**Kick-off: ride-on telescopic boom laser screed, 3.1 m head**

A hire company that serves concrete floor contractors wants this machine. Its customers strike off by hand and can't find the crews. It wants the first units on pours this season, so long-lead parts are a risk.

**Work**
- Level a strip 3.1 m wide and at least 5 m long from one stand, in under a minute.
- Pull against 9 kN of concrete, with up to 100 kg of concrete stuck to the head, and stay upright in every working direction.
- Hold the surface within 3 mm of the site laser, which sweeps ten times a second. The hirer's receivers clamp to 40 mm round posts. Height adjustment: at least 400 mm.

**Site**
- Ready to work, 5,200 kg at most.
- The tail swings no more than 3.5 m from the centre of turn.
- Drive through openings 3.8 m wide and 2.6 m high, with receivers and posts off.
- Climb 15 % ramps; reach 2.5 km/h on the flat. Stand level where the ground drops 80 mm.
- Work an 8 h shift away from mains and fuel. Carry at least 120 L of wash water, since everything gets splashed and is hosed down daily.
- 12 V electrics, to suit the hirer's service vans.

**Safety**
- A stop within reach of the operator and of a person at the head. Loss of power must not let the machine roll, turn or sink.

**Business**
- 60 machines a year.
- Works cost below €75,000, for a selling price near €130,000.
- We are a steel fabrication shop. Our press brake takes 3.2 m, and there is no money for dies or casting patterns.

**Design reasoning**

## What the pour asks

The concrete pulls with 9 kN at the blade's lip, more than a metre below the boom. I estimate the head with its carrier at 600 kg; 100 kg of stuck concrete comes on top. With driver and load the machine comes to about 6.2 t, or 61 kN.

## Reaching out without a long tail

**1. Two boom stages.** A single stage needs 5 m of stroke plus about 0.9 m between its rollers. The head can't park nearer than 2.3 m from the slew axis, because the plow must pass the leg posts. The tail would then swing at least 3.6 m, even with the front rollers right behind the head, and that is over the limit. Two stages of 3 m give 6 m of travel, and the body's rear corner swings 3.12 m.

**2. Rolled tube.** Folded boxes could be lighter, but the sections are 4.2 and 4.4 m long and our brake takes 3.2 m. I use S355 tube, 400 x 300 x 6 and 300 x 200 x 5. At full reach the outer moments are about 65 and 26 kN m, over 851 and 342 cm³: some 76 MPa in each.

**3. Rollers carry, acetal pads guide.** The large section's supports stand 935 mm apart, so 65 kN m gives 70 kN at the tail and 84 kN at the nose, or 42 kN per nose roller. Bought 90 mm stud rollers run on welded flats, except the small section's tail rollers, which run on the large tube's own wall. The flats under the large section and under the housing's roof are 450 HB wear steel.

**4. One cylinder, then chain and rope.** A second cylinder would need its own oil supply and control. Instead a leaf chain pulls the small section out and a 10 mm rope draws it in. The head has twice the cylinder's speed and half its force, so 9 kN needs 18 kN. The 63/50 cylinder pulls 1,154 mm² x 18 MPa = 20.8 kN. Outward, a 70 bar relief limits the chain to 10.9 kN, a quarter of its 44.5 kN strength.

## Standing still at full reach

**5. Legs for work, wheels for travel.** The front axle rocks, so the tyres make a poor base. Four legs stand 1,920 mm apart across the machine. Each 80 mm cylinder is rated at 80 kN, more than the whole machine weighs, and reaches 100 mm below the tyres.

**6. Counterweight far back.** Mass is limited, so each kilogram sits behind the slew axis: two plates of 295 kg under the floors and a 440 kg block on the boom housing.

**7. Ball slewing ring.** It has 110 outside teeth; a drive with a 17-tooth pinion turns it with 18 kN m. Bringing the head alone (600 kg x 8.3² m²) to 12°/s in 2 s takes 4.3 kN m.

**8. Four wheel motors.** They give 4 x 1,200 N m / 0.353 m = 13.6 kN. A 15 % ramp with 4 % rolling drag takes 11.4 kN. Both axles steer, each with a 50/25 cylinder rated at 2.5 kN m; turning at a standstill is to be tested.

## Power on 12 V

**9. Diesel and hydraulics.** The auger alone takes 350 N m at 200 rpm, 7.3 kW, which would be 610 A at 12 V. A traction battery for 8 h at 15 kW holds 120 kWh; at €250 a kWh that is €30,000, 40 % of the works cost. A 34 kW diesel turns a 28 cm³ pump: 78 L/min at 180 bar, 23.5 kW.

## Keeping grade

**10. Two lifts.** One central mast can't correct cross slope. Two through-rod cylinders, 1,240 mm either side of the boom, move together for height and against each other for slope. Their rods are the head's columns and carry the 40 mm masts. Each gives 1,244 mm² x 18 MPa = 22 kN; the whole loaded head weighs 7 kN. In automatic they move 12 mm/s, or 1.2 mm between laser sweeps.

**11. Head swing and pitch.** The swing cylinder lies inside the small section, out of the splash. At the right end of the swing its lever is smallest, 47 mm. There the concrete pushes the rod in, against the full bore: 3,117 mm² x 18 MPa x 0.047 m = 2.6 kN m, which holds the 9 kN up to 290 mm to the side of the swing shaft. At the left end it pulls the rod out with 9 kN x 0.2 m = 1.8 kN m, against 38.8 kN x 0.056 m = 2.2 kN m. The 42CrMo4 swing shaft is 80 mm thick; 9 kN x 1.15 m bends it to about 206 MPa at the lower bush, and its 64 mm square for the crank to some 225 MPa. Pitch needs 9 kN x 0.32 m = 2.9 kN m against a rated 4.0.

## Moving the surplus

**12. Plow, auger, vibrating float.** The plow's lip stands about 17 mm above the float's sole and the auger 6 mm, so the auger cuts 11 mm. At 0.1 m/s over 2.85 m that is 3.1 L/s; its flights carry 3.6 L/s when 30 % full. Both flights have the same hand, so the surplus leaves on the right, clear of the motor.

**13. Eccentric weights.** Four discs give 0.021 kg m; at 60 Hz that is 3.0 kN. Rubber mounts keep most of it out of the head.

## Lines through a moving boom

**14. Drums.** Hoses and cable turn round acetal drums at the large section's tail, so their length stays constant. The two main hoses bend to 172 and 170 mm, against 100 and 120 mm allowed. Each line has its own tension spring. Beyond the tip they loop over the carrier into the valve box.

## Making

- Frames, boom and head: sawn tube and laser-cut S355, MAG welded. The longest fold is the 3.1 m sole.
- Hood, tanks and boxes: folded S235, 1.5 to 4 mm.
- Pins, bosses, hubs and shaft: turned.
- Ring seat and swing seats: machined after welding, because heat moves them.
- Counterweights: flame-cut plate, drilled and tapped.
- Bought: engine, pump, valves, cylinders, motors, slewing ring, wheels, rollers, seat and electronics, apart from one fuse and relay board made to our drawing. The slewing ring and the 3 m cylinder are ordered first, since units are due this season; whether they come in time is still to be asked.

## Assembly and service

1. Pin the front axle under the chassis, into which the rear one is welded; fit knuckles, swivel, ring, legs and wheels.
2. Lower the upper frame; bolt on slew drive and counterweights.
3. Slide the small section into the large one from behind, and both into the housing from the front. Tail and tip are bolted on afterwards, as they wouldn't pass the rollers.
4. Fit engine, tanks and valves, then the hood.
5. Fit carrier, lifts and the bench-built head.

Doors open both bays, a roof cover gives access to radiator cap and oil filler, and socket holes reach the slewing ring's screws.

## Check

The model printed after this text doesn't have the stop buttons at the head's ends, the lighter counterweight and the legs that slide out, which are still to be worked out. Release waits for them, for the boom limits that go with them, for the buyer's answer on the first strip, and for the other points left open below.

| Target | Verdict |
|---|---|
| 3.1 m strip | Missed on a first strip: the float is 3.1 m, but the auger leaves 266 mm uncut on the left. That side runs on the finished strip. Question to the buyer: may those 266 mm be struck off by hand on a first strip? |
| 5 m in a minute | Time met: 5 m takes 50 s at 0.1 m/s. Length to be confirmed: of the 6 m of travel the controller's limits leave 5.5 m, and 5 m across the legs as drawn; legs that slide out keep the boom from coming fully in, and 5 m must remain in every direction |
| 9 kN pull | Boom cylinder not shown: 10.4 kN at the head leaves 1.4 kN for friction, which has to be worked out before the cylinder is ordered; if friction takes more, the bore must grow. To be tested with the head swung fully right: the blade's middle then lies 280 mm beside the swing shaft, which takes 9 kN x 0.28 m = 2.5 kN m of the swing cylinder's 2.6, and concrete heaped toward the head's left end takes more. Fully left, a heap toward the right end does the same, so a larger swing cylinder or a smaller swing under load must be worked out. The lift rods see 4.5 kN x 0.94 m / 16.8 cm³ = 252 MPa; to be confirmed with their maker |
| Upright with 100 kg | To be tested. At full reach the estimated margin across the legs would be only 1.19, so there the controller stops the boom 1 m short: that takes 7 kN m off the 65 + 14 x 0.55 = 73 kN m that tip the machine, for a margin of 1.19 x 73 / 66 = 1.3. That counts on the full counterweight; with less of it and legs that slide out, limit and margin must be worked out again |
| 5,200 kg | Missed: estimated 5,960 kg. Of the 1,030 kg of counterweight, 760 kg must go, and more to offset legs that slide out sideways to do its work; their reach, and the balance over the machine's ends and on wheels, have to be worked out |
| Within 3 mm | To be tested |
| 400 mm height | Met, 500 mm |
| 40 mm posts | Met, 40 mm masts |
| Tail 3.5 m | Met, 3.12 m |
| Opening 3.8 x 2.6 m | Machine met: 3.36 m wide, 2.36 m high with the head fully raised; the driver's helmet reaches about 2.5 m, to be measured, and the seat lowered if need be |
| 15 % ramp, 2.5 km/h | Force met; speed 3.0 km/h by rating; both to be driven |
| 80 mm drop | Met, 100 mm |
| 8 h shift | Met by estimate: the fuel cock sits 40 mm up, so about 80 of 100 L can be drawn; at 6 L/h for 15 kW that gives 13 h |
| 120 L of water | Met, 150 L |
| Daily hosing | Not shown: relay box, pedal and stop buttons are IP67, which covers immersion but not jets; key switch, joystick, receivers and inclinometer state no rating. All need one for jets, such as IP69 |
| 12 V | Met: relay board 35 A and speed actuator 3 A, from a 60 A alternator |
| Stops, power loss | To be tested: two stop buttons, spring brakes and lock valves. Missed at the head's ends: its button is 1.3 m from the right one and 2.1 m from the left. Each end needs its own, not in the model yet |
| €75,000 | Not costed: the parts must be priced for 60 machines a year before release; served by rolled tube, bought hydraulics, the diesel and the absence of dies |

Limits and open points:
- The small section's S355 tracks may see about 610 MPa locally under the rollers, and need a wear test; unless they pass, they must become 450 HB steel too.
- With the boom fully in, the plow would pass the leg posts by about 14 mm, which could crush someone. Wherever it faces a post, the controller therefore keeps 0.5 m between them: with the head straight that holds the boom 0.5 m out and leaves 5.5 m of travel; with the head swung the boom stays further out, and with legs that slide out it will have to as well. The hazard stays open until this limit's reliability is worked out.
- The head swings fully right only with the boom at least 2.4 m out and the head lowered.
- There is no axle lock, so on wheels the controller limits slew and reach.

design.py (build123d, millimetres) builds the pieces and their assembly, and ends with product, the parts list, where each made piece names the folder of its shop programs. Its other words: bodies: what moves as one, the first standing still; joins: how the copies of a body hold; joints: a tree, each at 0 in the pose drawn; stops: copies that meet at the end of a range; loops: pins that close a linkage; couples: gears, screws, belts and cables; rolls: how it runs on the floor; cables: drawn only; order: each copy with the way it comes from, and how far; show: about six seconds of the product at work; along: threaded on before the wire is fixed; carries: the load of its use; yearly: how many are made in a year; spec: the ratings, loads, sizes and flows of such a product; drives: what moves each axis; tools: tool points with their payload. Part 1 of 9:

FILE: design.py
"""Ride-on telescopic boom laser screed with a 3.1 m head. The slew axis is the origin, the boom points to -x, the operator's left is -y."""

import math
from collections import namedtuple

from build123d import *


# ---- Standard parts
M4, M5, M6, M8, M10, M12, M14, M16, M20, M22, M30, M36, M48 = 4, 5, 6, 8, 10, 12, 14, 16, 20, 22, 30, 36, 48
PITCH = {M4: 0.7, M5: 0.8, M6: 1.0, M8: 1.25, M10: 1.5, M12: 1.75, M14: 1.5, M16: 2.0, M20: 2.5, M22: 1.5, M30: 1.5, M36: 2.0, M48: 2.0}
CORE = {M4: 3.3, M5: 4.2, M6: 5.0, M8: 6.8, M10: 8.5, M12: 10.2, M16: 14.0, M30: 28.5, M36: 34.0, M48: 46.0}
CLEAR = {M4: 4.5, M5: 5.5, M6: 6.6, M8: 9, M10: 11, M12: 13.5, M16: 17.5}
HEX_HEAD = {M5: (8, 3.5), M6: (10, 4), M8: (13, 5.3), M10: (16, 6.4), M12: (18, 7.5), M16: (24, 10)}  # ISO 4017: across flats, height
NUT_HEIGHT = {M5: 4.7, M6: 5.2, M10: 8.4, M12: 10.8, M16: 14.8}  # ISO 4032
WASHER = {M10: (10.5, 20, 2), M12: (13, 24, 2.5)}  # ISO 7089: bore, outside, thickness
CLINCH_HOLE = 8.7  # for an M6 clinch nut
CIRCLIP = {25: (23.9, 1.2, 4.4, 3, 2, 4.2), 30: (28.6, 1.5, 5, 3.5, 2, 4.2), 35: (33, 1.5, 5.6, 3.9, 2.5, 5), 50: (47, 2, 6.9, 5.1, 2.5, 6.3)}  # DIN 471: groove, thickness, lug, width, plier hole, gap
PLAY = 0.1  # taken off a pin that turns in a reamed hole
END_PLAY, WELD_PLAY = 0.3, 1  # along a pin: between turned faces, between welded ones
PRESS, PRESS_MOST = 0.002, 0.09  # a bush is larger than its seat by this share of it, and by so much at most
SHOULDER = 20  # ISO 7379 shoulder screws with an M16 thread: the shoulder passes through eye and plate, and a nut seats on its end
SHIM_D, SHIM_PACK = 28, 5  # DIN 988 shims under their heads are made up to suit the rolled plates, so that the nut never clamps the eye
Ram = namedtuple("Ram", "bore rod tube stroke closed pin base_width eye_width")
Pillow = namedtuple("Pillow", "shaft height length width bolts foot hub ring")
P205 = Pillow(25, 36.5, 140, 38, 105, 16, 34.5, 34)
P207 = Pillow(35, 47.6, 167, 48, 127, 18, 45.4, 43)

# ---- Chassis and legs
LEG_X, LEG_Y, LEG_TOP, LEG_MOUTH = 1570, 960, 850, 300
LEG_BOX, LEG_WALL, LEG_LID = 150, 6, 6
BAND_BOX, BAND_WALL, BAND_HEIGHT, LEG_COLLAR_T = 160, 4, 50, 5
INNER_LEG, INNER_LEG_WALL, INNER_LEG_LENGTH = 130, 5, 560
FOOT, FOOT_T = 190, 20
LEG_PIN_HIGH, LEG_PIN_LOW, LEG_HOSE_HOLE = 815, 65, 25
LEG_PORT_X, LEG_PORT_Y, NIPPLE_LENGTH = 56, 22, 52  # ISO 6149 ports M14 x 1.5
LEG_PAD_D, LEG_PAD_PEG, LEG_PAD_Z, LEG_PAD_PLAY = 50, 20, (435, 550), 0.25
LEG_RAISE = 200
LEG_RAM = Ram(80, 50, 92, 300, LEG_PIN_HIGH - LEG_PIN_LOW - LEG_RAISE, 30, LEG_BOX - 2 * (LEG_WALL + WELD_PLAY), INNER_LEG - 2 * (INNER_LEG_WALL + WELD_PLAY))
CHASSIS_TOP = 785
END_BEAM_W, END_BEAM_H, END_BEAM_WALL = 120, 200, 5
RAIL_W, RAIL_H, RAIL_WALL, RAIL_Y = 100, 180, 8, 400
DECK_T, CROSS_X = 6, 440
BRACE, BRACE_T, BRACE_H = 180, 10, 100  # across the corners under the ring seat
RAIL_TOP = CHASSIS_TOP - DECK_T
RAIL_END = LEG_X - END_BEAM_W / 2
GUSSET_W, GUSSET_H, GUSSET_T, GUSSET_EYE = 110, 175, 10, 55
STEP_Y, STEP_SPAN, STEP_BOLT_Z, STEP_DROP, STEP_T, RUNG = 655, 310, 612, 275, 8, 40
CHASSIS_VALVE_X, VALVE_BOLTS = 680, (110, 280)

# ---- Axles and wheels
AXLE_X, TYRE_D, TYRE_W, TYRE_LUGS = 1000, 706, 220, 20  # solid tyre 28x9-15
HUB_Z = TYRE_D / 2
ROCK_Z, ROCK, ROCK_PIN, ROCK_BUSH, ROCK_TUBE = 490, 10, 50, 56, 80
AXLE_GAP, AXLE_T, AXLE_TOP, HANGER_T, ROCK_STOP_T = 128, 10, 500, 12, 20
AXLE_EAR = 550  # the top of the arm that carries the upper kingpin
AXLE_HALF = AXLE_GAP / 2 + AXLE_T
ROCK_STOP_Y = (RAIL_TOP - RAIL_H - ROCK_STOP_T - ROCK_Z - (AXLE_TOP - ROCK_Z) / math.cos(math.radians(ROCK))) / math.tan(math.radians(ROCK))
KINGPIN_Y, KINGPIN, KINGPIN_BUSH, BUSH_FLANGE, LUG_T = 690, 35, 41, 3, 20
KINGPIN_FLOAT = 2  # the clips stand clear, so that the upper thrust flange alone carries the wheel
KNUCKLE_T, KNUCKLE_HALF, MOTOR_PLATE_Y, MOTOR_PLATE_T = 25, 108, 100, 20
LUG_Z = KNUCKLE_HALF + BUSH_FLANGE + WELD_PLAY / 2
WHEEL_MOTOR_D, WHEEL_MOTOR_BOLTS, WHEEL_MOTOR_FLANGE = 160, 150, 15
HUB_FACE, HUB_T, WHEEL_PCD, WHEEL_BOLTS, WHEEL_DISC_T = 205, 20, 140, 6, 10
TYRE_OUT, RIM_D, WHEEL_COVER_D, WHEEL_COVER_T, COVER_PCD, COVER_BOLTS = 300, 381, 440, 3, 340, 6
STEER, STEER_ARM, TIE_ARM, TIE_T = 30, (160, -38), (250, -60), 25
STEER_RAM = Ram(50, 25, 60, 160, 525, SHOULDER, TIE_T, TIE_T)  # the ends of its stroke are the steering's stops
STEER_ANCHOR = (150, 52.5)  # its base pin, set in toward the axle so that the tie rod passes the barrel at full lock
ARM_TOP = HUB_Z - KNUCKLE_HALF + KNUCKLE_T
STEER_TIP = (STEER_ARM[0], KINGPIN_Y + STEER_ARM[1], ARM_TOP + TIE_T / 2 + PLAY)
STEER_BASE = (*STEER_ANCHOR, STEER_TIP[2])

# ---- Slewing ring
MODULE, RING_TEETH, PINION_TEETH, BACKLASH = 8, 110, 17, 0.4
SEAT_T, RING_H, RING_STEP, RACE_D, RING_BORE = 22, 80, 10, 700, 545
OUTER_PCD, INNER_PCD, RING_BOLTS = 790, 600, 12
RING_Z = CHASSIS_TOP + SEAT_T
SEAT_BORE, SPIGOT_H, REGISTER = 650, 3, 2  # a spigot on the seat centres the outer ring, a recess in the turntable the inner one
SEAT_CLAMPS, TABLE_CLAMPS = (675, 6), (760, 840)  # holes for the screws that hold each while it is faced
TABLE_Z, TABLE_T = RING_Z + RING_H + RING_STEP - REGISTER, 20
PINION_Y = MODULE * (RING_TEETH + PINION_TEETH) / 2
SLEW_PILOT, SLEW_PCD, SLEW_BOLTS, SWIVEL_D, SWIVEL_BOLTS = 180, 230, 8, 120, 130
SOCKET_WAY, SOCKET_TURN = 36, 250  # as the body slews, a socket reaches each of the outer ring's screws through the floor under the seat
SOCKET_AT = (OUTER_PCD / 2 * math.cos(math.radians(SOCKET_TURN)), OUTER_PCD / 2 * math.sin(math.radians(SOCKET_TURN)))

# ---- Upper frame
BODY_FRONT, BODY_REAR, BODY_Y = -1080, 2950, 1000
SILL_Z = TABLE_Z + TABLE_T
SILL_W, SILL_H, SILL_WALL, FLOOR_T = 50, 100, 3, 4
FLOOR = SILL_Z + SILL_H + FLOOR_T
FOOT_PLATE = 6
HOUSING_Y, HOUSING_T, HOUSING_WALL, CEILING, HOUSING_END = 270, 8, 6, 1435, 2880
HOUSING_OUT, ROOF, HOUSING_FLOOR = HOUSING_Y + HOUSING_WALL, CEILING + HOUSING_T, SILL_Z + HOUSING_WALL
TABLE_X, SILL_LUG_X = 450, 270
JOIST_X = (BODY_FRONT + SILL_W / 2, -885, -TABLE_X, TABLE_X, 1250, 1990, HOUSING_END - SILL_W / 2)
NOSE_X, NOSE_Z, NOSE_Y, NOSE_T, NOSE_RIB, LEAN = -1620, 850, 350, 12, 170, 6
NOSE_TOP_X = NOSE_X + (ROOF - NOSE_Z) * math.tan(math.radians(LEAN))
NOSE_ROLLER_X, NOSE_PAD_X, NOSE_PAD_Z, NOSE_PAD_Y, PACKER_T = -1510, -1490, 1335, 120, 20
END_PLATE_T, END_BOLT_Y, END_BOLT_Z = 20, 305, (1070, 1230, 1390)
LAMP_X, LAMP_Y = -1475, 365
HAND_RAIL_D, HAND_RAIL_WALL, HAND_RAIL_R, HAND_RAIL_Z, HAND_RAIL_X, POST_D, POST_Y = 32, 2.5, 64, (1385, 1575), -1050, 25, (-505, -800)
HAND_RAIL = [(HAND_RAIL_X, -HOUSING_OUT, HAND_RAIL_Z[0]), (HAND_RAIL_X, -984, HAND_RAIL_Z[0]), (-820, -984, HAND_RAIL_Z[0]),
             (-820, -984, HAND_RAIL_Z[1]), (HAND_RAIL_X, -984, HAND_RAIL_Z[1]), (HAND_RAIL_X, -230, HAND_RAIL_Z[1]), (HAND_RAIL_X, -230, ROOF + FOOT_PLATE)]
WEIGHT_X, WEIGHT_Y, WEIGHT_SIZE, WEIGHT_BOLTS, WEIGHT_PAD = 2423, 597, (790, 606, 80), (480, 556), 12  # one under each floor
REAR_WEIGHT_X, REAR_WEIGHT, REAR_WEIGHT_BOLTS = 2610, (520, 540, 200), (260, 260)  # on the boom housing
HOSE_GATE = (-850, 1055)  # where the hoses enter the boom housing
FLOOR_WINDOW, FLOOR_WINDOW_X, FLOOR_WINDOW_Y = (700, 240), (880, 1660, 2440), 70  # beside the hoses' lower run

# ---- Hood and operator's place
HOOD_TOP, SEAT_BOX_TOP, SEAT_BOX_FRONT, HOOD_FRONT, HOOD_CREST = 1700, 1345, -425, 535, 910
SKIN, PANEL, EDGE_D, EDGE_R, SEAT_BOX_R = 2, 3, 40, 60, 20
EDGE_BUTT = 8.9  # from an edge tube's crown to the sheet that butts against it
LEFT_HOOD = [(HOOD_FRONT, FLOOR), (HOOD_FRONT, SEAT_BOX_TOP), (HOOD_CREST, HOOD_TOP), (BODY_REAR, HOOD_TOP), (BODY_REAR, FLOOR)]
RIGHT_HOOD = [(-1050, FLOOR), (-1050, 1280), (-520, HOOD_TOP), (BODY_REAR, HOOD_TOP), (BODY_REAR, FLOOR)]
MIDDLE_FRONT = HOOD_FRONT + (HOOD_CREST - HOOD_FRONT) * (ROOF + SKIN - SEAT_BOX_TOP) / (HOOD_TOP - SEAT_BOX_TOP)
MIDDLE_HOOD = [(MIDDLE_FRONT, ROOF + SKIN), (HOOD_CREST, HOOD_TOP), (BODY_REAR, HOOD_TOP), (BODY_REAR, SILL_Z)]
TAIL_PIPE, FILLER_X, FILLER_BOLTS = (1700, -780), 600, [(-22, -78), (22, -78)]
SERVICE_AT, SERVICE, SERVICE_LAP, SERVICE_SCREWS = (2528, -580), (656, 360), (10, 30), (440, 392)  # over the radiator's cap and the engine's oil filler
HOOD_IN, HOOD_OUT = HOUSING_OUT + 2, BODY_Y - EDGE_D / 2 - EDGE_BUTT
HOOD_BOLT_X, HOOD_BOLT_Y, HOOD_STRIP_T = (-250, 750, 1700, 2640), 925, 10
DOOR_GAP, DOOR_R, DOOR_STOP, MAGNET_X = 4, 25, (120, 60, 80), 40
DOOR, DOOR_Z, DOOR_X, VENT_DOOR_X, VALVE_DOOR_X = (1000, 450), 1325, 1310, 2350, 100
SEAT_DOOR, SEAT_DOOR_AT = (840, 244), (50, 1190)
HINGE_SCREWS, HINGE_SPAN, SEAT_HINGE_SPAN, PULL_CUT, PULL_IN = (44, 40), 290, 140, (100, 26), 55
LEAF_T, LOUVRE_PITCH, VENT_PITCH = 8, 42, 30
DOORS = {  # wall, size, middle, the side of its hinges, their spacing
    "seat door": (-1, SEAT_DOOR, SEAT_DOOR_AT, -1, SEAT_HINGE_SPAN), "battery door": (-1, DOOR, (DOOR_X, DOOR_Z), -1, HINGE_SPAN), "left vent door": (-1, DOOR, (VENT_DOOR_X, DOOR_Z), 1, HINGE_SPAN),
    "valve door": (1, DOOR, (VALVE_DOOR_X, DOOR_Z), -1, HINGE_SPAN), "tank door": (1, DOOR, (DOOR_X, DOOR_Z), -1, HINGE_SPAN), "right vent door": (1, DOOR, (VENT_DOOR_X, DOOR_Z), 1, HINGE_SPAN)}
DOOR_POST_X = (DOOR_X + VENT_DOOR_X) / 2
DOOR_STOP_AT = [(-1, SEAT_DOOR_AT[0] + SEAT_DOOR[0] / 2, 1115), (-1, DOOR_POST_X, DOOR_Z), (1, VALVE_DOOR_X + DOOR[0] / 2 + 20, DOOR_Z), (1, DOOR_POST_X, DOOR_Z)]
STOP_OF_DOOR = (0, 1, 1, 2, 3, 3)
SEAT_AT, SEAT_BOLTS = (0, -620), (280, 260)
SEAT_SEAMS, SEAT_SLOT, SEAT_SLOT_AT = [(285, 149), (315, 155)], (135, 22), (170, 355)  # seams: height, and the back's face there
ARMREST = [(-380, SEAT_BOX_TOP), (-380, 1590), (-170, 1590), (-65, 1400), (-65, SEAT_BOX_TOP)]
ARMREST_Y, ARMREST_W = -930, 110
COLUMN_TILT, COLUMN_TOP = 10, (55, 0, 745)
PEDAL_AT, PEDAL_PIVOT, PEDAL_BASE, PEDAL_BOLTS = (-785, -430), (60, 0, 28), (170, 130), (130, 108)
TREADLE, TREADLE_HEEL, TREADLE_LIFT, PEDAL_PIN, PEDAL_REST, PEDAL_TRAVEL = (225, 80, 10), 25, 4, 10, 33, 18
SCREEN_BOX = [(-1015, ROOF), (-1015, 1620), (-900, 1720), (-850, 1720), (-540, 1580), (-540, ROOF)]
SCREEN_BOX_Y, SCREEN_BOX_W, SCREEN_SCREWS, ANTENNA_AT = 0, 300, (170, 230), (-875, -120, 1720)
CONSOLE_TOP = 1690
CONSOLE = [(-440, ROOF), (-440, CONSOLE_TOP), (-120, CONSOLE_TOP), (-120, ROOF)]
CONSOLE_Y, CONSOLE_W, CONSOLE_FLANGE, CONSOLE_BOLT_Y = -165, 210, 36, 50
CABLE_HOLE, SCREEN_BOX_GATE, CONSOLE_GATE = 25, (-590, ROOF + 30), (-390, ROOF + 30)
JOYSTICK_AT, JOYSTICK_SCREWS, STOP_AT, KEY_AT, PANEL_HOLE = (-290, -205), (64, 64), (-390, -215), (-190, -215), 22.3

# ---- Under the hood: the middle of each unit's foot, and its bolt spacing along and across
TAPPING_PLATE = (50, 28)
UNITS = {"column": ((-885, -650), (110, 196)), "controller": ((-150, -600), (210, 150)), "radiator": ((2822, -640), (170, 520)), "silencer": ((TAIL_PIPE[0], -640), (100, 380)),
         "battery": ((1200, -640), (220, 300)), "cooler": ((-640, 700), (170, 380)), "valves": ((-300, 660), (110, 400)), "washer": ((650, 640), (240, 140)), "water": ((WEIGHT_X, 610), (660, 400))}
ENGINE_AT, ENGINE_FEET, MOUNT_H, CRANK_Z, PUMP_FACE, PUMP_BOLTS = (2330, -640), (500, 440), 30, 170, -380, 146  # SAE B pump pad
TANK, TANK_FLOOR_T, TANK_BOLTS, FILLER_Z, DRAIN_AT, FILLER_BOSS = (1000, 500, 225), 4, (1050, 440), 185, (-150, 40), 20
TANK_AT = ((1500, 0, ROOF), (1400, 597, FLOOR))  # oil, fuel
BAFFLE_X, SUCTION_PIPE, OIL_DRAIN_AT, ELBOW_OUT = 120, 480, (150, 34), 58
SUCTION, TANK_RETURN, DRAIN_HOSE = (38, 50, 140), (32, 42, 60), 19  # hose bore, hose outside, reach of the elbow's arm
OIL_DRAIN_WAY, SUMP_WAY = (1900, -310), 100  # the oil tank's drain hose passes the floor here; the sump drains through floor and counterweight
START_AT, START_BOX, START_BOLTS, HORN_AT, HORN_MOUTH, HORN_BOLTS, UNIT_FLANGE = (840, -780), (90, 120, 60), 144, (-100, -840), 70, 116, 4
BULKHEAD_T, BULKHEAD_X, BULKHEAD_Z, BULKHEAD_TOP, HOSE_NOTCH = 1.5, (-693, -554), 1455, 1669.5, (296, 486, 1088)
CORE_W, CORE_H, CORE_LAP = 400, 420, 10  # the oil cooler's core, and how far the bulkhead laps it
FAN_Z, FAN_D, SHROUD, GUARD_PCD, GUARD_T = MOUNT_H + 320, 420, 160, 448, 3
BOARD, BOARD_T, BOARD_AT, STANDOFF = (200, 120), 2, (250, -800), 15
BOARD_SCREWS = [*((x, y) for x in (-94, 94) for y in (-54, 54)), (8, -42), (8, 24)]
BOX, BOX_WALL, LID_SCREWS, GLAND_Z = (260, 180, 66), 3, (238, 158), 26
BOARD_OUT, BOARD_IN = (-78, -42, -10, 26, 70), (-8, 18)  # glands: fan, lamps, logic, signals, valves; battery

# ---- Boom
SWING_X, LARGE_X, STAGE_OUT, STAGE_STROKE = -4610, -3000, 1150, 3000  # with the boom in, the plow clears the legs as the body slews
LARGE_W, LARGE_H, LARGE_WALL, LARGE_Z, LARGE_LENGTH = 400, 300, 6, 1235, 4200
SMALL_W, SMALL_H, SMALL_WALL, SMALL_Z, SMALL_START, SMALL_END = 300, 200, 5, 1225, 70, 4450
LARGE_LOW, LARGE_HIGH, SMALL_LOW, SMALL_HIGH = LARGE_Z - LARGE_H / 2, LARGE_Z + LARGE_H / 2, SMALL_Z - SMALL_H / 2, SMALL_Z + SMALL_H / 2
LARGE_TRACK, SMALL_TRACK, ROOF_TRACK, TOP_STRAP = (45, 15), (40, 10), (45, 20), (36, 8)  # flats that spread the rollers' load
ROLLER_D, ROLLER_STUD, STUD_SEAT, NOSE_ROLLER_Y, COLLAR_ROLLER_Y, SOCKET_HOLE = 90, 63, 35, 195, 144, 66
NOSE_ROLLER_Z, COLLAR_ROLLER_Z = LARGE_LOW - LARGE_TRACK[1] - ROLLER_D / 2, SMALL_LOW - SMALL_TRACK[1] - ROLLER_D / 2
LARGE_ROLLER_Z, SMALL_ROLLER_Z = CEILING - ROOF_TRACK[1] - ROLLER_D / 2, LARGE_HIGH - LARGE_WALL - ROLLER_D / 2
NOSE_BED, COLLAR_BED = (120, 35), (100, 20)
PAD, PAD_SCREWS, PAD_PLAY = (80, 60, 49), 44, 1
COLLAR_T, COLLAR_FRONT, COLLAR_LOW, COLLAR_HIGH, COLLAR_ROLLER_X, COLLAR_PAD, BRIDGE_T, BRIDGE_PAD = 12, -160, 1000, 1430, -90, (-60, 1260), 20, (-50, 100)
BRIDGE_Z = SMALL_HIGH + PAD_PLAY + PAD[2]
CHAIN, CHAIN_W, ROPE = 12, 20, 10  # ISO 4347 leaf chain LH0844, 12.7 pitch, 44.5 kN; wire rope
CHAIN_LOW, CHAIN_HIGH, CHAIN_ROLLER_X, CHAIN_ROLLER_W, SHEAVE_PIN, SHEAVE_BUSH, CHAIN_ANCHOR_X = 1355, 1461, -165, 30, 25, 28, -1400
CHAIN_ROLLER_Z = (CHAIN_LOW + CHAIN_HIGH) / 2
STAY_D, STAY_Z, STAY_FRONT, COLLAR_TIE_T = 16, 983, COLLAR_ROLLER_X + COLLAR_BED[0] / 2, 25
CHEEK_T, TAIL_T, BACKER_T, TAIL_ROLLER_X, TAIL_BOLTS = 20, 20, 12, 75, [(-85, 1172), (-85, 1222), (-85, 1272), (-40, 1197), (-40, 1247)]
SMALL_CHEEK_Y, SMALL_TAIL_T = LARGE_W / 2 - LARGE_WALL - PAD_PLAY - PAD[2], 16
HOSE, RETURN_HOSE, AUGER_HOSE, THIN_HOSE, BOOM_CABLE = 24, 28, 20, 11, 12  # outside; ISO 11237 R17 hose of 16, 19, 12 and 5 mm bore, which bends to R100, R120, R90 and R50
DRUM_X, DRUM_Z, DRUM_R, DRUM_RIM, DRUM_Y, DRUM_W, RETURN_ANCHOR_X, KEEPER_OUT = 180, 1130, 120, 134, 68, 66, -1000, 7
SHEAVE_W, CABLE_DRUM_W, HOSE_GROOVES, CABLE_GROOVES = 30, 35, (16.5, 47.5), (9.5, 25.5)
HOSE_DRUM_X, HOSE_DRUM_Z, HOSE_DRUM_R, HOSE_DRUM_RIM, DRUM_HOLES = 230, 1127, 185, 200, (90, 210, 5)  # holes: size, pitch circle, count
ROPE_Y, CABLE_DRUM_Y, TAIL_HOSE_Y, TAIL_HOSE_Z, TAIL_CABLE_Y = DRUM_Y + SHEAVE_W / 2, DRUM_Y + DRUM_W - CABLE_DRUM_W, (-68, -101), 1278, 111
TAIL_WINDOW, TAIL_WINDOW_AT = (94, 110), [(-99, 1290), (99, 1245)]  # the lines pass the tail plate clear of its edges
TAIL_WAYS = [*((y, TAIL_HOSE_Z) for y in TAIL_HOSE_Y), *((TAIL_CABLE_Y, DRUM_Z + DRUM_R + z) for z in (-8, 8))]
TAIL_CLAMP, TAIL_CLAMP_BOLTS = 40, [(-78, 1246), (-108, 1246), (TAIL_CABLE_Y, 1216), (TAIL_CABLE_Y, 1284)]
TAKE_UP_X, TAKE_UP_Y, TAKE_UP_Z, TAKE_UP_POST = -1290, (-80, -120, 124, 154), DRUM_Z - DRUM_R, 25  # a spring for each of the boom's lines
TAKE_UP_D, TAKE_UP_WIRE, TAKE_UP_FREE, TAKE_UP_FITTED, TAKE_UP_LUG = 25, 3.2, 170, 245, 3  # 250 N as fitted, 150 to 355 as a hose grows or shrinks by 40 mm
GRIP_STROP, GRIP_SLEEVE = 355, 80
DRUM_PIN, DRUM_LUG_T = 35, 12
BOOM_RAM = Ram(63, 50, 76, STAGE_STROKE, 3200, 0, 0, 0)
BOOM_RAM_BOLTS, ROD_BOLTS, GLAND_OUT, WIRE_Z = (60, 136), (80, 80), 96, 1365
SIDE_BOLTS_X, SIDE_BOLTS_Z = (700, 760, *range(1150, 3000, 450)), 1280
TOP_SCREWS = (320, (85, 110))  # their middle along the small section, and their spacing

# ---- Swing
TIP_T, TIP_PLATE_T, TIP_FRONT, TIP_REAR, TIP_BOLTS, TIP_TOP_BOLTS = 10, 20, -120, 210, [(100, 1160), (165, 1225), (100, 1290)], [(170, -70), (170, 70)]
SWING_LEFT, SWING_RIGHT = 45, 75
SHAFT_D, JOURNAL_D, SHAFT_FLATS, BUSH_WALL, TIP_BOSS_D, TIP_BOSS_H, TIP_SLEEVE_D, SWING_FLANGE, CAP_T, CAP_PCD = 80, 60, 64, 4, 130, 35, 118, 4, 20, 34
TIP_SPIGOT, LINE_BORE_STOCK = (90, 12), 1  # the boss's pilot in the top plate; what the lathe leaves in each seat's diameter
CRANK_R, CRANK_LOW, CRANK_T, TONGUE_T, SQUARE_TURN = 105, 1190, 15, 15, 45
HUB_D, HUB_LOW, HUB_HIGH, HUB_PIN, HUB_PIN_Z, CRANK_COLLAR, PINCH_AT = 110, 947, 1100, 25, 990, (88, 19), (-12, 37, 9.5)
CRANK_ANGLE = 90 + (SWING_RIGHT - SWING_LEFT) / 2
SWING_RAM = Ram(63, 35, 73, 190, 466, 30, 109, 40)
CRANK_H = SWING_RAM.eye_width + WELD_PLAY + 2 * CRANK_T
SWING_BASE = (560, 80, CRANK_LOW + CRANK_H / 2)
SWING_TIP = (CRANK_R * math.cos(math.radians(CRANK_ANGLE)), CRANK_R * math.sin(math.radians(CRANK_ANGLE)), SWING_BASE[2])
TONGUE_GAP = SWING_RAM.base_width + WELD_PLAY
BOSS_TOP = SMALL_HIGH + TIP_PLATE_T + TIP_BOSS_H
SHAFT_TOP = BOSS_TOP + SWING_FLANGE + PLAY
HOSE_BAR_Z, HOSE_CLAMP_AT, HOSE_CLAMP_BOLTS = 1186, (-410, -125), (-42, 52)
BOOM_LINES = [(HOSE, -22, 24), (RETURN_HOSE, 8, 24), (BOOM_CABLE, 34, 15), (THIN_HOSE, 34, 31)]  # diameter, and place in the clamp
HOSE_LOOP = [(-535, HOSE_CLAMP_AT[1], HOSE_BAR_Z + 6), (-520, -300, 1320), (-200, -450, 1360), (-15, -595, 1300), (-135, -650, 1135)]  # from that clamp, past a steel band, to the valve box

# ---- Carrier and lift
CARRIER_W, CARRIER_H, CARRIER_WALL, CARRIER_Z, CARRIER_END = 160, 140, 5, 1025, 1150
CARRIER_TOP = CARRIER_Z + CARRIER_H / 2
FORK_T, FORK_START, FORK_END, COLUMN_Y = 10, 950, 1326, 1240
TRUNNION, TRUNNION_CAP, TRUNNION_PCD, TRUNNION_FLOAT, CAP_FLANGE = 40, 105, 80, 15, 10
VALVE_BOX_Y, VALVE_BOX_FRONT, VALVE_BOX_LOW, VALVE_BOX_BOLTS, HEAD_VALVE_BOLTS, VALVE_PAD_T = 430, -390, 888, (-390, -210, 210, 390), (70, 560), 10
GUIDE_D, GUIDE_LOW, GUIDE_HIGH, COLUMN_D, COLUMN_LOW, COLUMN_HIGH = 89, 890, 1730, 60, 575, 2070
LIFT_BORE, LIFT_UP, LIFT_DOWN, LIFT_PISTON_Z, PISTON = 72, 260, 240, 1180, 40
LIFT_CHAMBER, GALLERY, LIFT_SENSOR_Z = (LIFT_PISTON_Z - LIFT_DOWN, LIFT_PISTON_Z + PISTON + LIFT_UP), (66, 12), 1620
LIFT_PORTS, LIFT_PORT_OUT, PORT_ELBOW = (LIFT_CHAMBER[0] - GALLERY[1] / 2, LIFT_CHAMBER[1] + GALLERY[1] / 2), GUIDE_D / 2 + 22, (35, 70)
HEAD_STOP_AT = (-320, 1030)  # on the valve box's right side
MAST_D, MAST_WALL, MAST_LOW, MAST_TOP, MAST_COLLAR_D, MAST_CLAMP_Z = 40, 2.5, 1870, 2570, 74, 2083
RECEIVER_Z, RECEIVER_X, RECEIVER_H, RECEIVER_W, WINDOW_D = 2238, -58, 280, (68, 108), 26
WINDOWS = (RECEIVER_W[0] - WINDOW_D + 2, RECEIVER_W[1] - WINDOW_D + 2)
CLAMP_Y, CLAMP_Z = 900, 985

# ---- Head: x from the columns' axis
PITCH_AT, PITCH_PIN, PITCH_DOWN, PITCH_UP = (15, 515), 25, 5, 30
FOOT_BLOCK, FOOT_BLOCK_X, FOOT_BLOCK_Z, FOOT_BOLT_Z = (135, 110, 65), -7.5, 550, 595
ARM_T, ARM_EYE, ARM_EYE_D, ARM_CAP_PCD, ROD_LUG = 10, (255, 752), 100, 66, (180, 510)
ARM_OUT = FOOT_BLOCK[1] / 2 + ARM_T
LUG_OUT = ARM_OUT + 1 + ARM_T
PITCH_RAM = Ram(50, 28, 62, 110, 236, PITCH_PIN, FOOT_BLOCK[1] - 1, 2 * ARM_OUT)
BEAM_FRONT, BEAM_W, BEAM_H, BEAM_WALL, BEAM_TOP, BEAM_END, END_T = -190, 200, 60, 4, 450, 1440, 12
BEAM_LIP, BELLY_KNEE, STONE_GAP = 430, -95, 45  # the beam's underside rises over the auger, so that 40 mm stone passes
BELLY = [(BEAM_FRONT + BEAM_WALL, BEAM_TOP - BEAM_H + BEAM_WALL / 2), (BELLY_KNEE, BEAM_TOP - BEAM_H + BEAM_WALL / 2), (BEAM_FRONT + BEAM_W - BEAM_WALL - 0.8, BEAM_LIP + BEAM_WALL / 2)]
LEVEL_W, GRADE = 3100, 175  # GRADE: the float's sole above the ground
AUGER_X, AUGER_Z, AUGER_TUBE, AUGER_WALL, AUGER_END = 35, GRADE + 108.5, 114.3, 3, 1293
FLIGHT_W, FLIGHT_T, FLIGHT_LEAD, FLIGHT_TURNS = 45, 5, 158, 9  # each of two flights
FLIGHT_R = (AUGER_TUBE + PLAY + FLIGHT_W) / 2
AUGER_OUT, AUGER_WAY = 280, AUGER_TUBE + 2 * (FLIGHT_W + STONE_GAP)  # on the right it runs on through the end plates, and unloads beyond the float
BEARING_ARM, BEARING_ARM_AT, SHORT_WEB_X, SHORT_WEB = (80, 60, 4), (90, 478), -115, 130
AUGER_BEARING_Y, SHELF_T, DRIVE_D, KEY, SLEEVE_Y, SLEEVE_LENGTH, STUB_END = 1336, 12, 25, (8, 7, 40), 1360, 78, 1407
SAE_A_PILOT, SAE_A_BOLTS, MOTOR_EAR = 82.55, 106.4, 14  # SAE A two-bolt flange
PLOW_X, PLOW_Z, PLOW_BOX, PLOW_WALL, PLOW_BOLTS, BLADE_T = 287, 445, 100, 3, [(260, 440), (314, 440), (260, 360), (314, 360)], 5
SHIM_T = 3  # as drawn; the shims are picked to suit the welded lengths
PLOW_END = BEAM_END - END_T - SHIM_T
BLADE = [(PLOW_X - 38, PLOW_Z - PLOW_BOX / 2), (PLOW_X - 38, 290), (PLOW_X + 5, GRADE + 18)]
BLADE_RIBS = (-1310, -830, 0, 830, 1310)
FLOAT_X, FLOAT_W, FLOAT_H, FLOAT_WALL, SOLE_T = -220, 180, 80, 3, 4
FLOAT_TOP, FLOAT_END = GRADE + SOLE_T + FLOAT_H, LEVEL_W / 2 - END_T
SKI, FLOAT_SET = (35, 20), 8  # the sole's nose; how far the float can be set up or down
FLOAT_LUG, FLOAT_LUG_Y = 34, (305, 750, 1200)
MOUNTS, MOUNT_LENGTH, STRAP_Y, STRAP_BOLTS, STRAP_T = [(-222, 400), (-205, 225)], 40, 1510, (202, 240), 12
HANGER_Y = LEVEL_W / 2 + MOUNT_LENGTH
SHAKER_X, SHAKER_PAD_T, SHAKER_BEARINGS, SHAKER_WEIGHTS, SHAKER_ENDS = -222, 15, (-1250, -625, 0, 625, 1250), (-1210, -585, 585, 1210), (-1285, 1330)
SHAKER_Z = FLOAT_TOP + SHAKER_PAD_T + P205.height
WEIGHT_D, WEIGHT_T, ECCENTRICITY, DIMPLE, SHAKER_MOTOR_Y, SHAKER_MOTOR_BOLTS = 70, 25, 7, 3, 1385, 82  # 0.021 kg m in all
COVER_X, COVER_TOP, COVER_LOW, COVER_END = -345, 405, 280, 1290
RIB_Y, RIB_T, TAB, TAB_Z = (65, 451, 843, 1229), 6, 26, 330
TOP_TAB = (-240, -RIB_T / 2 - (TAB - 4) / 2)  # its bolt, beside the rib
TILT_SENSOR_AT, TILT_SENSOR_SCREWS = (-50, 1010), 120


# ---- Features that many pieces share

def outline(*corners, mode=Mode.ADD):
    """Adds a closed outline to the sketch; a corner (u, v, radius) is rounded."""
    face = Face(Wire.make_polygon([corner[:2] for corner in corners]))
    for u, v, *radius in corners:
        if radius:
            face = face.fillet_2d(radius[0], [face.vertices().sort_by_distance((u, v, 0))[0]])
    add(face, mode=mode)


def mirrored(*half):
    """The corners of an outline that is symmetric about u = 0."""
    return [*half, *((-u, *rest) for u, *rest in half[::-1])]


def inset(points, depth):
    """A line of points moved sideways, to the right of its way."""
    spots = [complex(*point) for point in points]
    rights = [-1j * (b - a) / abs(b - a) for a, b in zip(spots, spots[1:])]
    moved = [p + depth * (a + b) / (1 + (a / b).real) for p, a, b in zip(spots, rights[:1] + rights, rights + rights[-1:])]
    return [(p.real, p.imag) for p in moved]


def with_radius(points, radius):
    return [points[0], *((*point, radius) for point in points[1:-1]), points[-1]]


def strip(points, thickness, radius):
    """Adds the section of a folded sheet, whose middle line runs through the points."""
    spots = [complex(*point) for point in points]
    turns_left = [((c - b) / (b - a)).imag > 0 for a, b, c in zip(spots, spots[1:], spots[2:])]
    faces = []
    for right in (True, False):
        first, *bends, last = inset(points, thickness / 2 if right else -thickness / 2)
        faces.append([first, *((*p, radius + thickness * (left == right)) for p, left in zip(bends, turns_left)), last])
    outline(*faces[0], *faces[1][::-1])


def hat(profile, flange):
    """The middle line of a console's shell: its profile, with a flange turned out at each foot."""
    (x0, z), *top, (x1, _) = inset(profile, PANEL / 2)
    return [(x0 - flange, z + PANEL / 2), (x0, z + PANEL / 2), *top, (x1, z + PANEL / 2), (x1 + flange, z + PANEL / 2)]


def box_section(width, height, wall):
    RectangleRounded(width, height, 2 * wall)
    RectangleRounded(width - 2 * wall, height - 2 * wall, wall, mode=Mode.SUBTRACT)


def tube_section(diameter, wall):
    Circle(diameter / 2)
    Circle(diameter / 2 - wall, mode=Mode.SUBTRACT)


def holes(diameter, *spots):
    with Locations(*spots):
        Circle(diameter / 2, mode=Mode.SUBTRACT)


def windows(width, height, radius, *spots, mode=Mode.SUBTRACT):
    with Locations(*spots):
        RectangleRounded(width, height, radius, mode=mode)


def slots(length, width, angle, *spots, mode=Mode.SUBTRACT):
    with Locations(*spots):
        SlotOverall(length, width, rotation=angle, mode=mode)


def square(spacing, about=(0, 0)):
    """Four spots at the corners of a rectangle."""
    return [(about[0] + i * spacing[0] / 2, about[1] + j * spacing[1] / 2) for i in (-1, 1) for j in (-1, 1)]


def circle(diameter, count, about=(0, 0)):
    """Spots on a pitch circle, straddling the u axis."""
    turns = [(k + 0.5) * math.tau / count for k in range(count)]
    return [(about[0] + diameter / 2 * math.cos(turn), about[1] + diameter / 2 * math.sin(turn)) for turn in turns]


def boss(diameter, start, end, mode=Mode.ADD):
    """Adds a cylinder between two points to the part."""
    way = Vector(end) - Vector(start)
    add(Solid.make_cylinder(diameter / 2, way.length, Plane(start, z_dir=way)), mode=mode)


def bore(diameter, start, end):
    boss(diameter, start, end, Mode.SUBTRACT)


def tap(size, mouth, way, depth):
    """A blind tapped hole with its deeper core hole."""
    bore(size, mouth, Vector(mouth) + Vector(way) * depth)
    bore(CORE[size], mouth, Vector(mouth) + Vector(way) * (depth + 3 * PITCH[size]))


def block(xs, ys, zs, radius=0, mode=Mode.ADD):
    """Adds a box between the given faces, with all its edges rounded if a radius is given."""
    box = Solid.make_box(xs[1] - xs[0], ys[1] - ys[0], zs[1] - zs[0], Plane((xs[0], ys[0], zs[0])))
    add(box.fillet(radius, box.edges()) if radius else box, mode=mode)


def foot_plate(unit):
    """The plate by which a bought unit is bolted to the floor."""
    x, y = UNITS[unit][1]
    block((-x / 2 - 15, x / 2 + 15), (-y / 2 - 15, y / 2 + 15), (0, FOOT_PLATE))
    for u, v in square((x, y)):
        bore(CLEAR[M8], (u, v, 0), (u, v, FOOT_PLATE))


def gear_outline(teeth):
    """Adds a spur gear with 20 degree involute flanks, and a tooth on the u axis."""
    pitch = MODULE * teeth / 2
    base, root, tip = pitch * math.cos(math.radians(20)), pitch - 1.25 * MODULE, pitch + MODULE
    involute = lambda r: math.tan(math.acos(base / r)) - math.acos(base / r)
    half = lambda r: (math.pi * MODULE - BACKLASH) / 4 / pitch + involute(pitch) - involute(max(r, base))
    spot = lambda r, turn: (r * math.cos(turn), r * math.sin(turn))
    edges, radii, step = [], (max(base, root), pitch + MODULE / 8, tip), math.tau / teeth
    for k in range(teeth):
        rising, falling = [spot(r, k * step - half(r)) for r in radii], [spot(r, k * step + half(r)) for r in radii[::-1]]
        gap = [falling[-1], *([spot(root, k * step + half(root)), spot(root, (k + 1) * step - half(root))] if root < base else []), spot(radii[0], (k + 1) * step - half(radii[0]))]
        edges += [Edge.make_three_point_arc(*rising), Edge.make_line(rising[-1], falling[0]), Edge.make_three_point_arc(*falling), *map(Edge.make_line, gap, gap[1:])]
    add(Face(Wire(edges)))


def turned(*profile):
    """A piece turned about z, from its half section (radius, z)."""
    with BuildPart() as piece:
        with BuildSketch(Plane.XZ):
            outline(*profile)
        revolve(axis=Axis.Z)
    return piece.part


def ring(inside, outside, length, edge=1):
    """A turned ring on z = 0, with a lead-in at each edge."""
    a, b = inside / 2, outside / 2
    return turned((a + edge, 0), (b - edge, 0), (b, edge), (b, length - edge), (b - edge, length), (a + edge, length), (a, length - edge), (a, edge))


def pin(size, grip):
    """A headed pin that points to -z, with a circlip groove past the grip."""
    (groove, clip, *_), r, low = CIRCLIP[size], (size - PLAY) / 2, -grip - WELD_PLAY / 2
    end = low - clip - PLAY - 4.5
    return turned((0, 6), (r + 4, 6), (r + 5, 5), (r + 5, 0), (r, 0), (r, low), (groove / 2, low), (groove / 2, low - clip - PLAY), (r, low - clip - PLAY), (r, end + 1), (r - 1, end), (0, end))


def stub_cap(size, length, flange, pcd, count):
    """A cap that is bolted on from outside and carries a trunnion pin."""
    with BuildPart() as cap:
        r = (size - PLAY) / 2
        add(turned((0, CAP_FLANGE), (flange / 2 - 1.5, CAP_FLANGE), (flange / 2, CAP_FLANGE - 1.5), (flange / 2, 0), (r, 0), (r, 1 - length), (r - 1, -length), (0, -length)))
        for u, v in circle(pcd, count):
            bore(CLEAR[M8], (u, v, 0), (u, v, CAP_FLANGE))
    return cap.part


def pedestal(width, height):
    """The sketch of a plate that stands on a bed and holds a roller's stud at the origin."""
    outline(*mirrored((width / 2, -height), (32, 32, 20)))
    holes(M30, (0, 0))


def grooves(radius, rim, *lines):
    """The corners of a drum's grooves, one for each line (height, diameter), which runs at this radius."""
    return [corner for z, d in lines for low, high, root in [(z - d / 2 - 0.5, z + d / 2 + 0.5, radius - d / 2 - 0.5)] for corner in ((rim, low), (root, low), (root, high), (rim, high))]


def edge_tube(profile):
    """The bent tube that rounds the edge between a hood's roof and its side."""
    with BuildPart() as tube:
        with BuildLine():
            path = FilletPolyline(*edge_path(profile), radius=EDGE_R)
        with BuildSketch(Plane(edge_path(profile)[0])):
            tube_section(EDGE_D, SKIN)
        sweep(path=path)
    return tube.part


def edge_path(profile):
    return [(x, 0, z) for x, z in inset(profile, EDGE_D / 2)]


def door_opening(size, at, hinge_side, span):
    """Cuts a door's opening into a side panel, and the holes for the hinges' fixed leaves."""
    windows(size[0] + 2 * DOOR_GAP, size[1] + 2 * DOOR_GAP, DOOR_R + DOOR_GAP, at)
    holes(CLEAR[M6], *hinge_holes(size, at, hinge_side, span, hinge_side))


def hinge_spots(size, at, side, span):
    return [(at[0] + side * (size[0] + DOOR_GAP) / 2, at[1] + k * span / 2) for k in (-1, 1)]


def hinge_holes(size, at, side, span, leaf):
    return [(x + leaf * HINGE_SCREWS[0] / 2, z + k * HINGE_SCREWS[1] / 2) for x, z in hinge_spots(size, at, side, span) for k in (-1, 1)]


def slope(a, b, y=0):
    """The plane on a hood's or console's slope from a to b, at its middle."""
    return Plane(((a[0] + b[0]) / 2, y, (a[1] + b[1]) / 2), x_dir=(b[0] - a[0], 0, b[1] - a[1]), z_dir=(a[1] - b[1], 0, b[0] - a[0]))


# ---- Standard parts

def hex_bolt(size, length):
    flats, height = HEX_HEAD[size]
    with BuildPart() as bolt:
        with BuildSketch():
            RegularPolygon(flats / 2, 6, major_radius=False)
        extrude(amount=height)
        boss(size, (0, 0, 0), (0, 0, -length))
    return bolt.part


def socket_screw(size, length, head, height, key):
    with BuildPart() as screw:
        boss(head, (0, 0, 0), (0, 0, height))
        chamfer(screw.edges().sort_by(Axis.Z)[-1], height / 2 if height < size else size / 10)
        boss(size, (0, 0, 0), (0, 0, -length))
        with BuildSketch(Plane.XY.offset(height)):
            RegularPolygon(key / 2, 6, major_radius=False)
        extrude(amount=-0.55 * height, mode=Mode.SUBTRACT)
    return screw.part


def cap_screw(size, length):
    return socket_screw(size, length, {M4: 7, M5: 8.5, M6: 10, M8: 13, M10: 16, M12: 18, M16: 24}[size], size, {M4: 3, M5: 4, M6: 5, M8: 6, M10: 8, M12: 10, M16: 14}[size])


def button_screw(size, length):
    return socket_screw(size, length, {M4: 7.6, M5: 9.5, M6: 10.5, M8: 14, M10: 17.5}[size], 0.55 * size, {M4: 2.5, M5: 3, M6: 4, M8: 5, M10: 6}[size])


def set_screw(size, length):
    with BuildPart() as screw:
        boss(size, (0, 0, 0), (0, 0, -length))
        with BuildSketch():
            RegularPolygon(size / 4, 6, major_radius=False)
        extrude(amount=-size / 2, mode=Mode.SUBTRACT)
    return screw.part


def shoulder_screw(length):
    # It goes in with its shims on, and is drawn as one with them; the length is what lies beyond them
    with BuildPart() as screw:
        with Locations((0, 0, SHIM_PACK)):
            add(socket_screw(M16, SHIM_PACK + length + END_PLAY + 22, 30, 14, 10))
        boss(SHIM_D, (0, 0, 0), (0, 0, SHIM_PACK))
        boss(SHOULDER - PLAY / 2, (0, 0, 0), (0, 0, -length - END_PLAY))
    return screw.part


def nut(size, flats=None, height=None):
    with BuildPart() as piece:
        with BuildSketch():
            RegularPolygon((flats or HEX_HEAD[size][0]) / 2, 6, major_radius=False)
            holes(size, (0, 0))
        extrude(amount=height or NUT_HEIGHT[size])
    return piece.part


def lock_nut(size):
    with BuildPart() as piece:
        add(nut(size))
        with Locations((0, 0, NUT_HEIGHT[size])):
            add(washer(size, 1.5 * size, 0.3 * size))
    return piece.part


def clinch_nut():
    return turned((M6 / 2, -0.9), (CLINCH_HOLE / 2, -0.9), (CLINCH_HOLE / 2, 0), (5.5, 0), (5.5, 4), (M6 / 2, 4))


def grommet(hole, panel):
    """A push-in rubber grommet in a panel that reaches from z = 0 down."""
    inner, r, flange = hole / 2 - 3, hole / 2, hole / 2 + 3
    return turned((inner, 2), (flange, 2, 0.8), (flange, 0), (r, 0), (r, -panel), (r + 0.8, -panel), (r - 0.5, -panel - 3), (inner, -panel - 3))


def washer(inside, outside, thickness):
    return turned((inside / 2, 0), (outside / 2, 0), (outside / 2, thickness), (inside / 2, thickness))


def circlip(size):
    groove, thickness, lug, width, hole, gap = CIRCLIP[size]
    inner, across = groove / 2, gap / 2 + hole
    with BuildPart() as clip:
        with BuildSketch() as flat:
            with Locations((0, 0.2 * width)):
                Circle(inner + 0.8 * width)
            with Locations((-across, -0.6 * inner), (across, -0.6 * inner)):
                Rectangle(2 * hole, inner + lug, align=(Align.CENTER, Align.MAX))
            Circle(inner + lug, mode=Mode.INTERSECT)
            holes(groove, (0, 0))
            Rectangle(gap, inner + 2 * lug, align=(Align.CENTER, Align.MAX), mode=Mode.SUBTRACT)
            fillet(flat.vertices(), 0.15 * width)
            down = math.sqrt((inner + lug - hole) ** 2 - across ** 2)
            holes(hole, (-across, -down), (across, -down))
        extrude(amount=thickness)
    return clip.part

def bush(inside, outside, length, flange=0, flange_t=0):
    """A bronze bush from z = 0 down, with its flange above."""
    collar = [(inside / 2, flange_t), (flange / 2, flange_t), (flange / 2, 0)] if flange else [(inside / 2, 0)]
    tight = (outside + min(PRESS * outside, PRESS_MOST)) / 2
    return turned(*collar, (tight, 0), (tight, 0.5 - length), (outside / 2 - 0.5, -length), (inside / 2, -length))


def ram_eye(ram, x, way, width):
    boss(1.8 * ram.pin, (x, -width / 2, 0), (x, width / 2, 0))
    side = min(width, ram.rod) / 2 - 1
    block(sorted((x, x + way * (0.9 * ram.pin + 16))), (-side, side), (-0.6 * ram.pin, 0.6 * ram.pin))
    bore(ram.pin, (x, -width, 0), (x, width, 0))


def ram_barrel(ram, ports=(0, 0, 1)):
    """A welded cylinder's barrel: its pin lies along y at the origin, and the rod leaves toward +x."""
    start = 0.9 * ram.pin + 14
    chamber = (start + 15, start + 15 + PISTON + ram.stroke)
    with BuildPart() as barrel:
        boss(ram.tube, (start, 0, 0), (chamber[1] + 45, 0, 0))
        for x in chamber if ports else ():  # G 3/8 ports
            boss(24, (x, 0, 0), Vector(x, 0, 0) + Vector(ports) * (ram.tube / 2 + 10))
        ram_eye(ram, 0, 1, ram.base_width)
        bore(ram.bore, (chamber[0], 0, 0), (chamber[1], 0, 0))
        bore(ram.rod + PLAY, (chamber[1], 0, 0), (chamber[1] + 45, 0, 0))
    return barrel.part


def ram_rod(ram, piston=None):
    """Its rod with piston and eye, drawn closed."""
    piston = piston or 0.9 * ram.pin + 29
    with BuildPart() as rod:
        boss(ram.bore - PLAY, (piston, 0, 0), (piston + PISTON, 0, 0))
        boss(ram.rod, (piston, 0, 0), (ram.closed - 0.9 * ram.pin - 10, 0, 0))
        ram_eye(ram, ram.closed, -1, ram.eye_width)
    return rod.part


def leaf_screws(side):
    return [(side * HINGE_SCREWS[0] / 2, k * HINGE_SCREWS[1] / 2) for k in (-1, 1)]


def hinge_leaf(side):
    """Half a door hinge: the fixed half (-1) has the outer knuckles and the pin, the moving half (1) the middle knuckle."""
    with BuildPart() as leaf:
        block(sorted((side * 8.2, side * 35)), (-32, 32), (0, LEAF_T), 1.5)
        for start, end in [(-10.9, 10.9)] if side > 0 else [(-30, -11), (11, 30)]:
            boss(15, (0, start, LEAF_T), (0, end, LEAF_T))
            block(sorted((0, side * 11)), (start, end), (1, LEAF_T))
        boss(6 + PLAY * (side > 0), (0, -12, LEAF_T), (0, 12, LEAF_T), Mode.SUBTRACT if side > 0 else Mode.ADD)
        for x, y in leaf_screws(side):
            bore(M6, (x, y, 0), (x, y, LEAF_T))
    return leaf.part


def pillow_housing(unit):
    """A pillow block on z = 0, its shaft along y."""
    with BuildPart() as housing:
        with BuildSketch():
            RectangleRounded(unit.length, unit.width, 0.3 * unit.width)
            holes(CLEAR[M12], (-unit.bolts / 2, 0), (unit.bolts / 2, 0))
        extrude(amount=unit.foot)
        with BuildSketch(Plane.XZ):
            outline(*mirrored((1.1 * unit.hub, unit.foot), (unit.hub, unit.height)))
            with Locations((0, unit.height)):
                Circle(unit.hub)
        extrude(amount=0.34 * unit.width, both=True)
        boss(7, (0, 0, unit.height), (0, 0, unit.height + unit.hub + 8))  # grease nipple
        bore(1.32 * unit.shaft + PLAY, (0, -unit.width, unit.height), (0, unit.width, unit.height))
        bore(1.6 * unit.shaft + PLAY, (0, -5 - PLAY, unit.height), (0, 5 + PLAY, unit.height))
    return housing.part


def pillow_ring(unit):
    with BuildPart() as inner:
        boss(1.32 * unit.shaft, (0, -unit.ring / 2, unit.height), (0, unit.ring / 2, unit.height))
        boss(1.6 * unit.shaft, (0, -5, unit.height), (0, 5, unit.height))  # the row of balls
        boss(1.6 * unit.shaft, (0, 0.34 * unit.width + 0.3, unit.height), (0, unit.ring / 2, unit.height))  # clamp collar
        bore(unit.shaft, (0, -unit.ring, unit.height), (0, unit.ring, unit.height))
    return inner.part


def valve_sections(count, pitch, base):
    """The slices of a solenoid valve bank along y, each with two coils and two ports."""
    for k in range(count):
        y = (k - (count - 1) / 2) * pitch
        block((-40, 40), (y - pitch / 2 + 1, y + pitch / 2 - 1), (base, base + 90), 3)
        boss(38, (-95, y, base + 60), (95, y, base + 60))
        for x in (-20, 20):
            boss(22, (x, y, base + 80), (x, y, base + 105))
    block((-36, 36), (-count * pitch / 2, count * pitch / 2), (base, base + 80))


def lift_barrel(inboard, float_room):
    """The barrel of a through-rod lift cylinder, about its trunnion axis. Each port opens into a gallery beyond the piston's travel."""
    half = CARRIER_W / 2 - 0.5
    with BuildPart() as barrel:
        boss(GUIDE_D, (0, 0, GUIDE_LOW - CARRIER_Z), (0, 0, GUIDE_HIGH - CARRIER_Z))
        chamfer(barrel.edges().filter_by(GeomType.CIRCLE), 3)
        block((-half, half), (-55, 55), (-55, 55), 6)
        boss(24, (0, 0, LIFT_SENSOR_Z - CARRIER_Z), (GUIDE_D / 2 + 16, 0, LIFT_SENSOR_Z - CARRIER_Z))  # it reads the rod's position
        for z in (port - CARRIER_Z for port in LIFT_PORTS):
            boss(22, (0, 0, z), (0, inboard * LIFT_PORT_OUT, z))
            bore(8, (0, 0, z), (0, inboard * LIFT_PORT_OUT, z))
            bore(M14, (0, inboard * (LIFT_PORT_OUT - 15), z), (0, inboard * LIFT_PORT_OUT, z))
            bore(GALLERY[0], (0, 0, z - GALLERY[1] / 2), (0, 0, z + GALLERY[1] / 2))
        for side in (-1, 1):
            with BuildSketch(Plane.YZ.offset(side * half)):
                if float_room:
                    with Locations((-float_room / 2 + 0.5, 0)):
                        SlotOverall(TRUNNION + float_room, TRUNNION)
                else:
                    Circle(TRUNNION / 2)
            extrude(amount=-side * 31, mode=Mode.SUBTRACT)
        bore(COLUMN_D + PLAY, (0, 0, GUIDE_LOW - CARRIER_Z), (0, 0, GUIDE_HIGH - CARRIER_Z))
        bore(LIFT_BORE, *[(0, 0, z - CARRIER_Z) for z in LIFT_CHAMBER])
    return barrel.part


def tank_elbow(hose, arm):
    """An M48 stud elbow whose arm points along y (arm: 1 or -1), with a nipple for this hose."""
    size, _, reach = hose
    with BuildPart() as elbow:
        add(turned((0, -16), (M48 / 2, -16), (M48 / 2, 0), (31, 0), (31, 15), (25, 18), (25, ELBOW_OUT + 25, 8), (0, ELBOW_OUT + 25)))
        boss(size, (0, 0, ELBOW_OUT), (0, arm * reach, ELBOW_OUT))
        bore(size, (0, 0, -16), (0, 0, ELBOW_OUT + size / 2 + 1))
        bore(size - 4, (0, 0, ELBOW_OUT), (0, arm * reach, ELBOW_OUT))
    return elbow.part


def line_grip(diameter):
    """A woven grip round a line that runs along x, with a strop to its eye at the origin; the weave is drawn as a sleeve"""
    eye, under = -TAKE_UP_LUG, -diameter / 2 - 3
    with BuildPart() as grip:
        with BuildSketch(Plane.XY.offset(-1.5 * TAKE_UP_LUG)):
            slots(44, 20, 0, (12, 0), mode=Mode.ADD)
            holes(CLEAR[M10], (0, 0))
        extrude(amount=TAKE_UP_LUG)
        boss(4, (26, 0, eye), (GRIP_STROP / 2 + 2, 0, under))
        block((GRIP_STROP / 2, GRIP_STROP + GRIP_SLEEVE), (-3, 3), (under - 3, under + 2.5))
        boss(diameter + 4, (GRIP_STROP, 0, 0), (GRIP_STROP + GRIP_SLEEVE, 0, 0))
        bore(diameter, (GRIP_STROP, 0, 0), (GRIP_STROP + GRIP_SLEEVE, 0, 0))
    return grip.part


def hanger_sketch():
    outline((-272, 455), (-252, 478), (-17, 478, 22), (-17, 260), (-185, GRADE + 6), (-268, GRADE + 6, 8))
    slots(CLEAR[M12] + 2 * FLOAT_SET, CLEAR[M12], 90, *MOUNTS)  # the sole is set under the auger here, with the mounts' sag in
    holes(CLEAR[M10], (-245, 285), (-190, 285))  # for a wing plate


def valve_box_sketch():
    back, top = -CARRIER_W / 2, CARRIER_TOP + PANEL  # it leans on the beam
    outline((VALVE_BOX_FRONT, VALVE_BOX_LOW, 4 + PANEL), (back - 95, VALVE_BOX_LOW), (back - 95, 1020, 15), (back, 1020), (back, top), (VALVE_BOX_FRONT, top, 4 + PANEL))


def tank_wall_sketch():
    outline(*mirrored((TANK[1] / 2 - SKIN, 0), (TANK[1] / 2 - SKIN, TANK[2] - SKIN, 12)))
    holes(M36 + 2, (0, FILLER_Z))
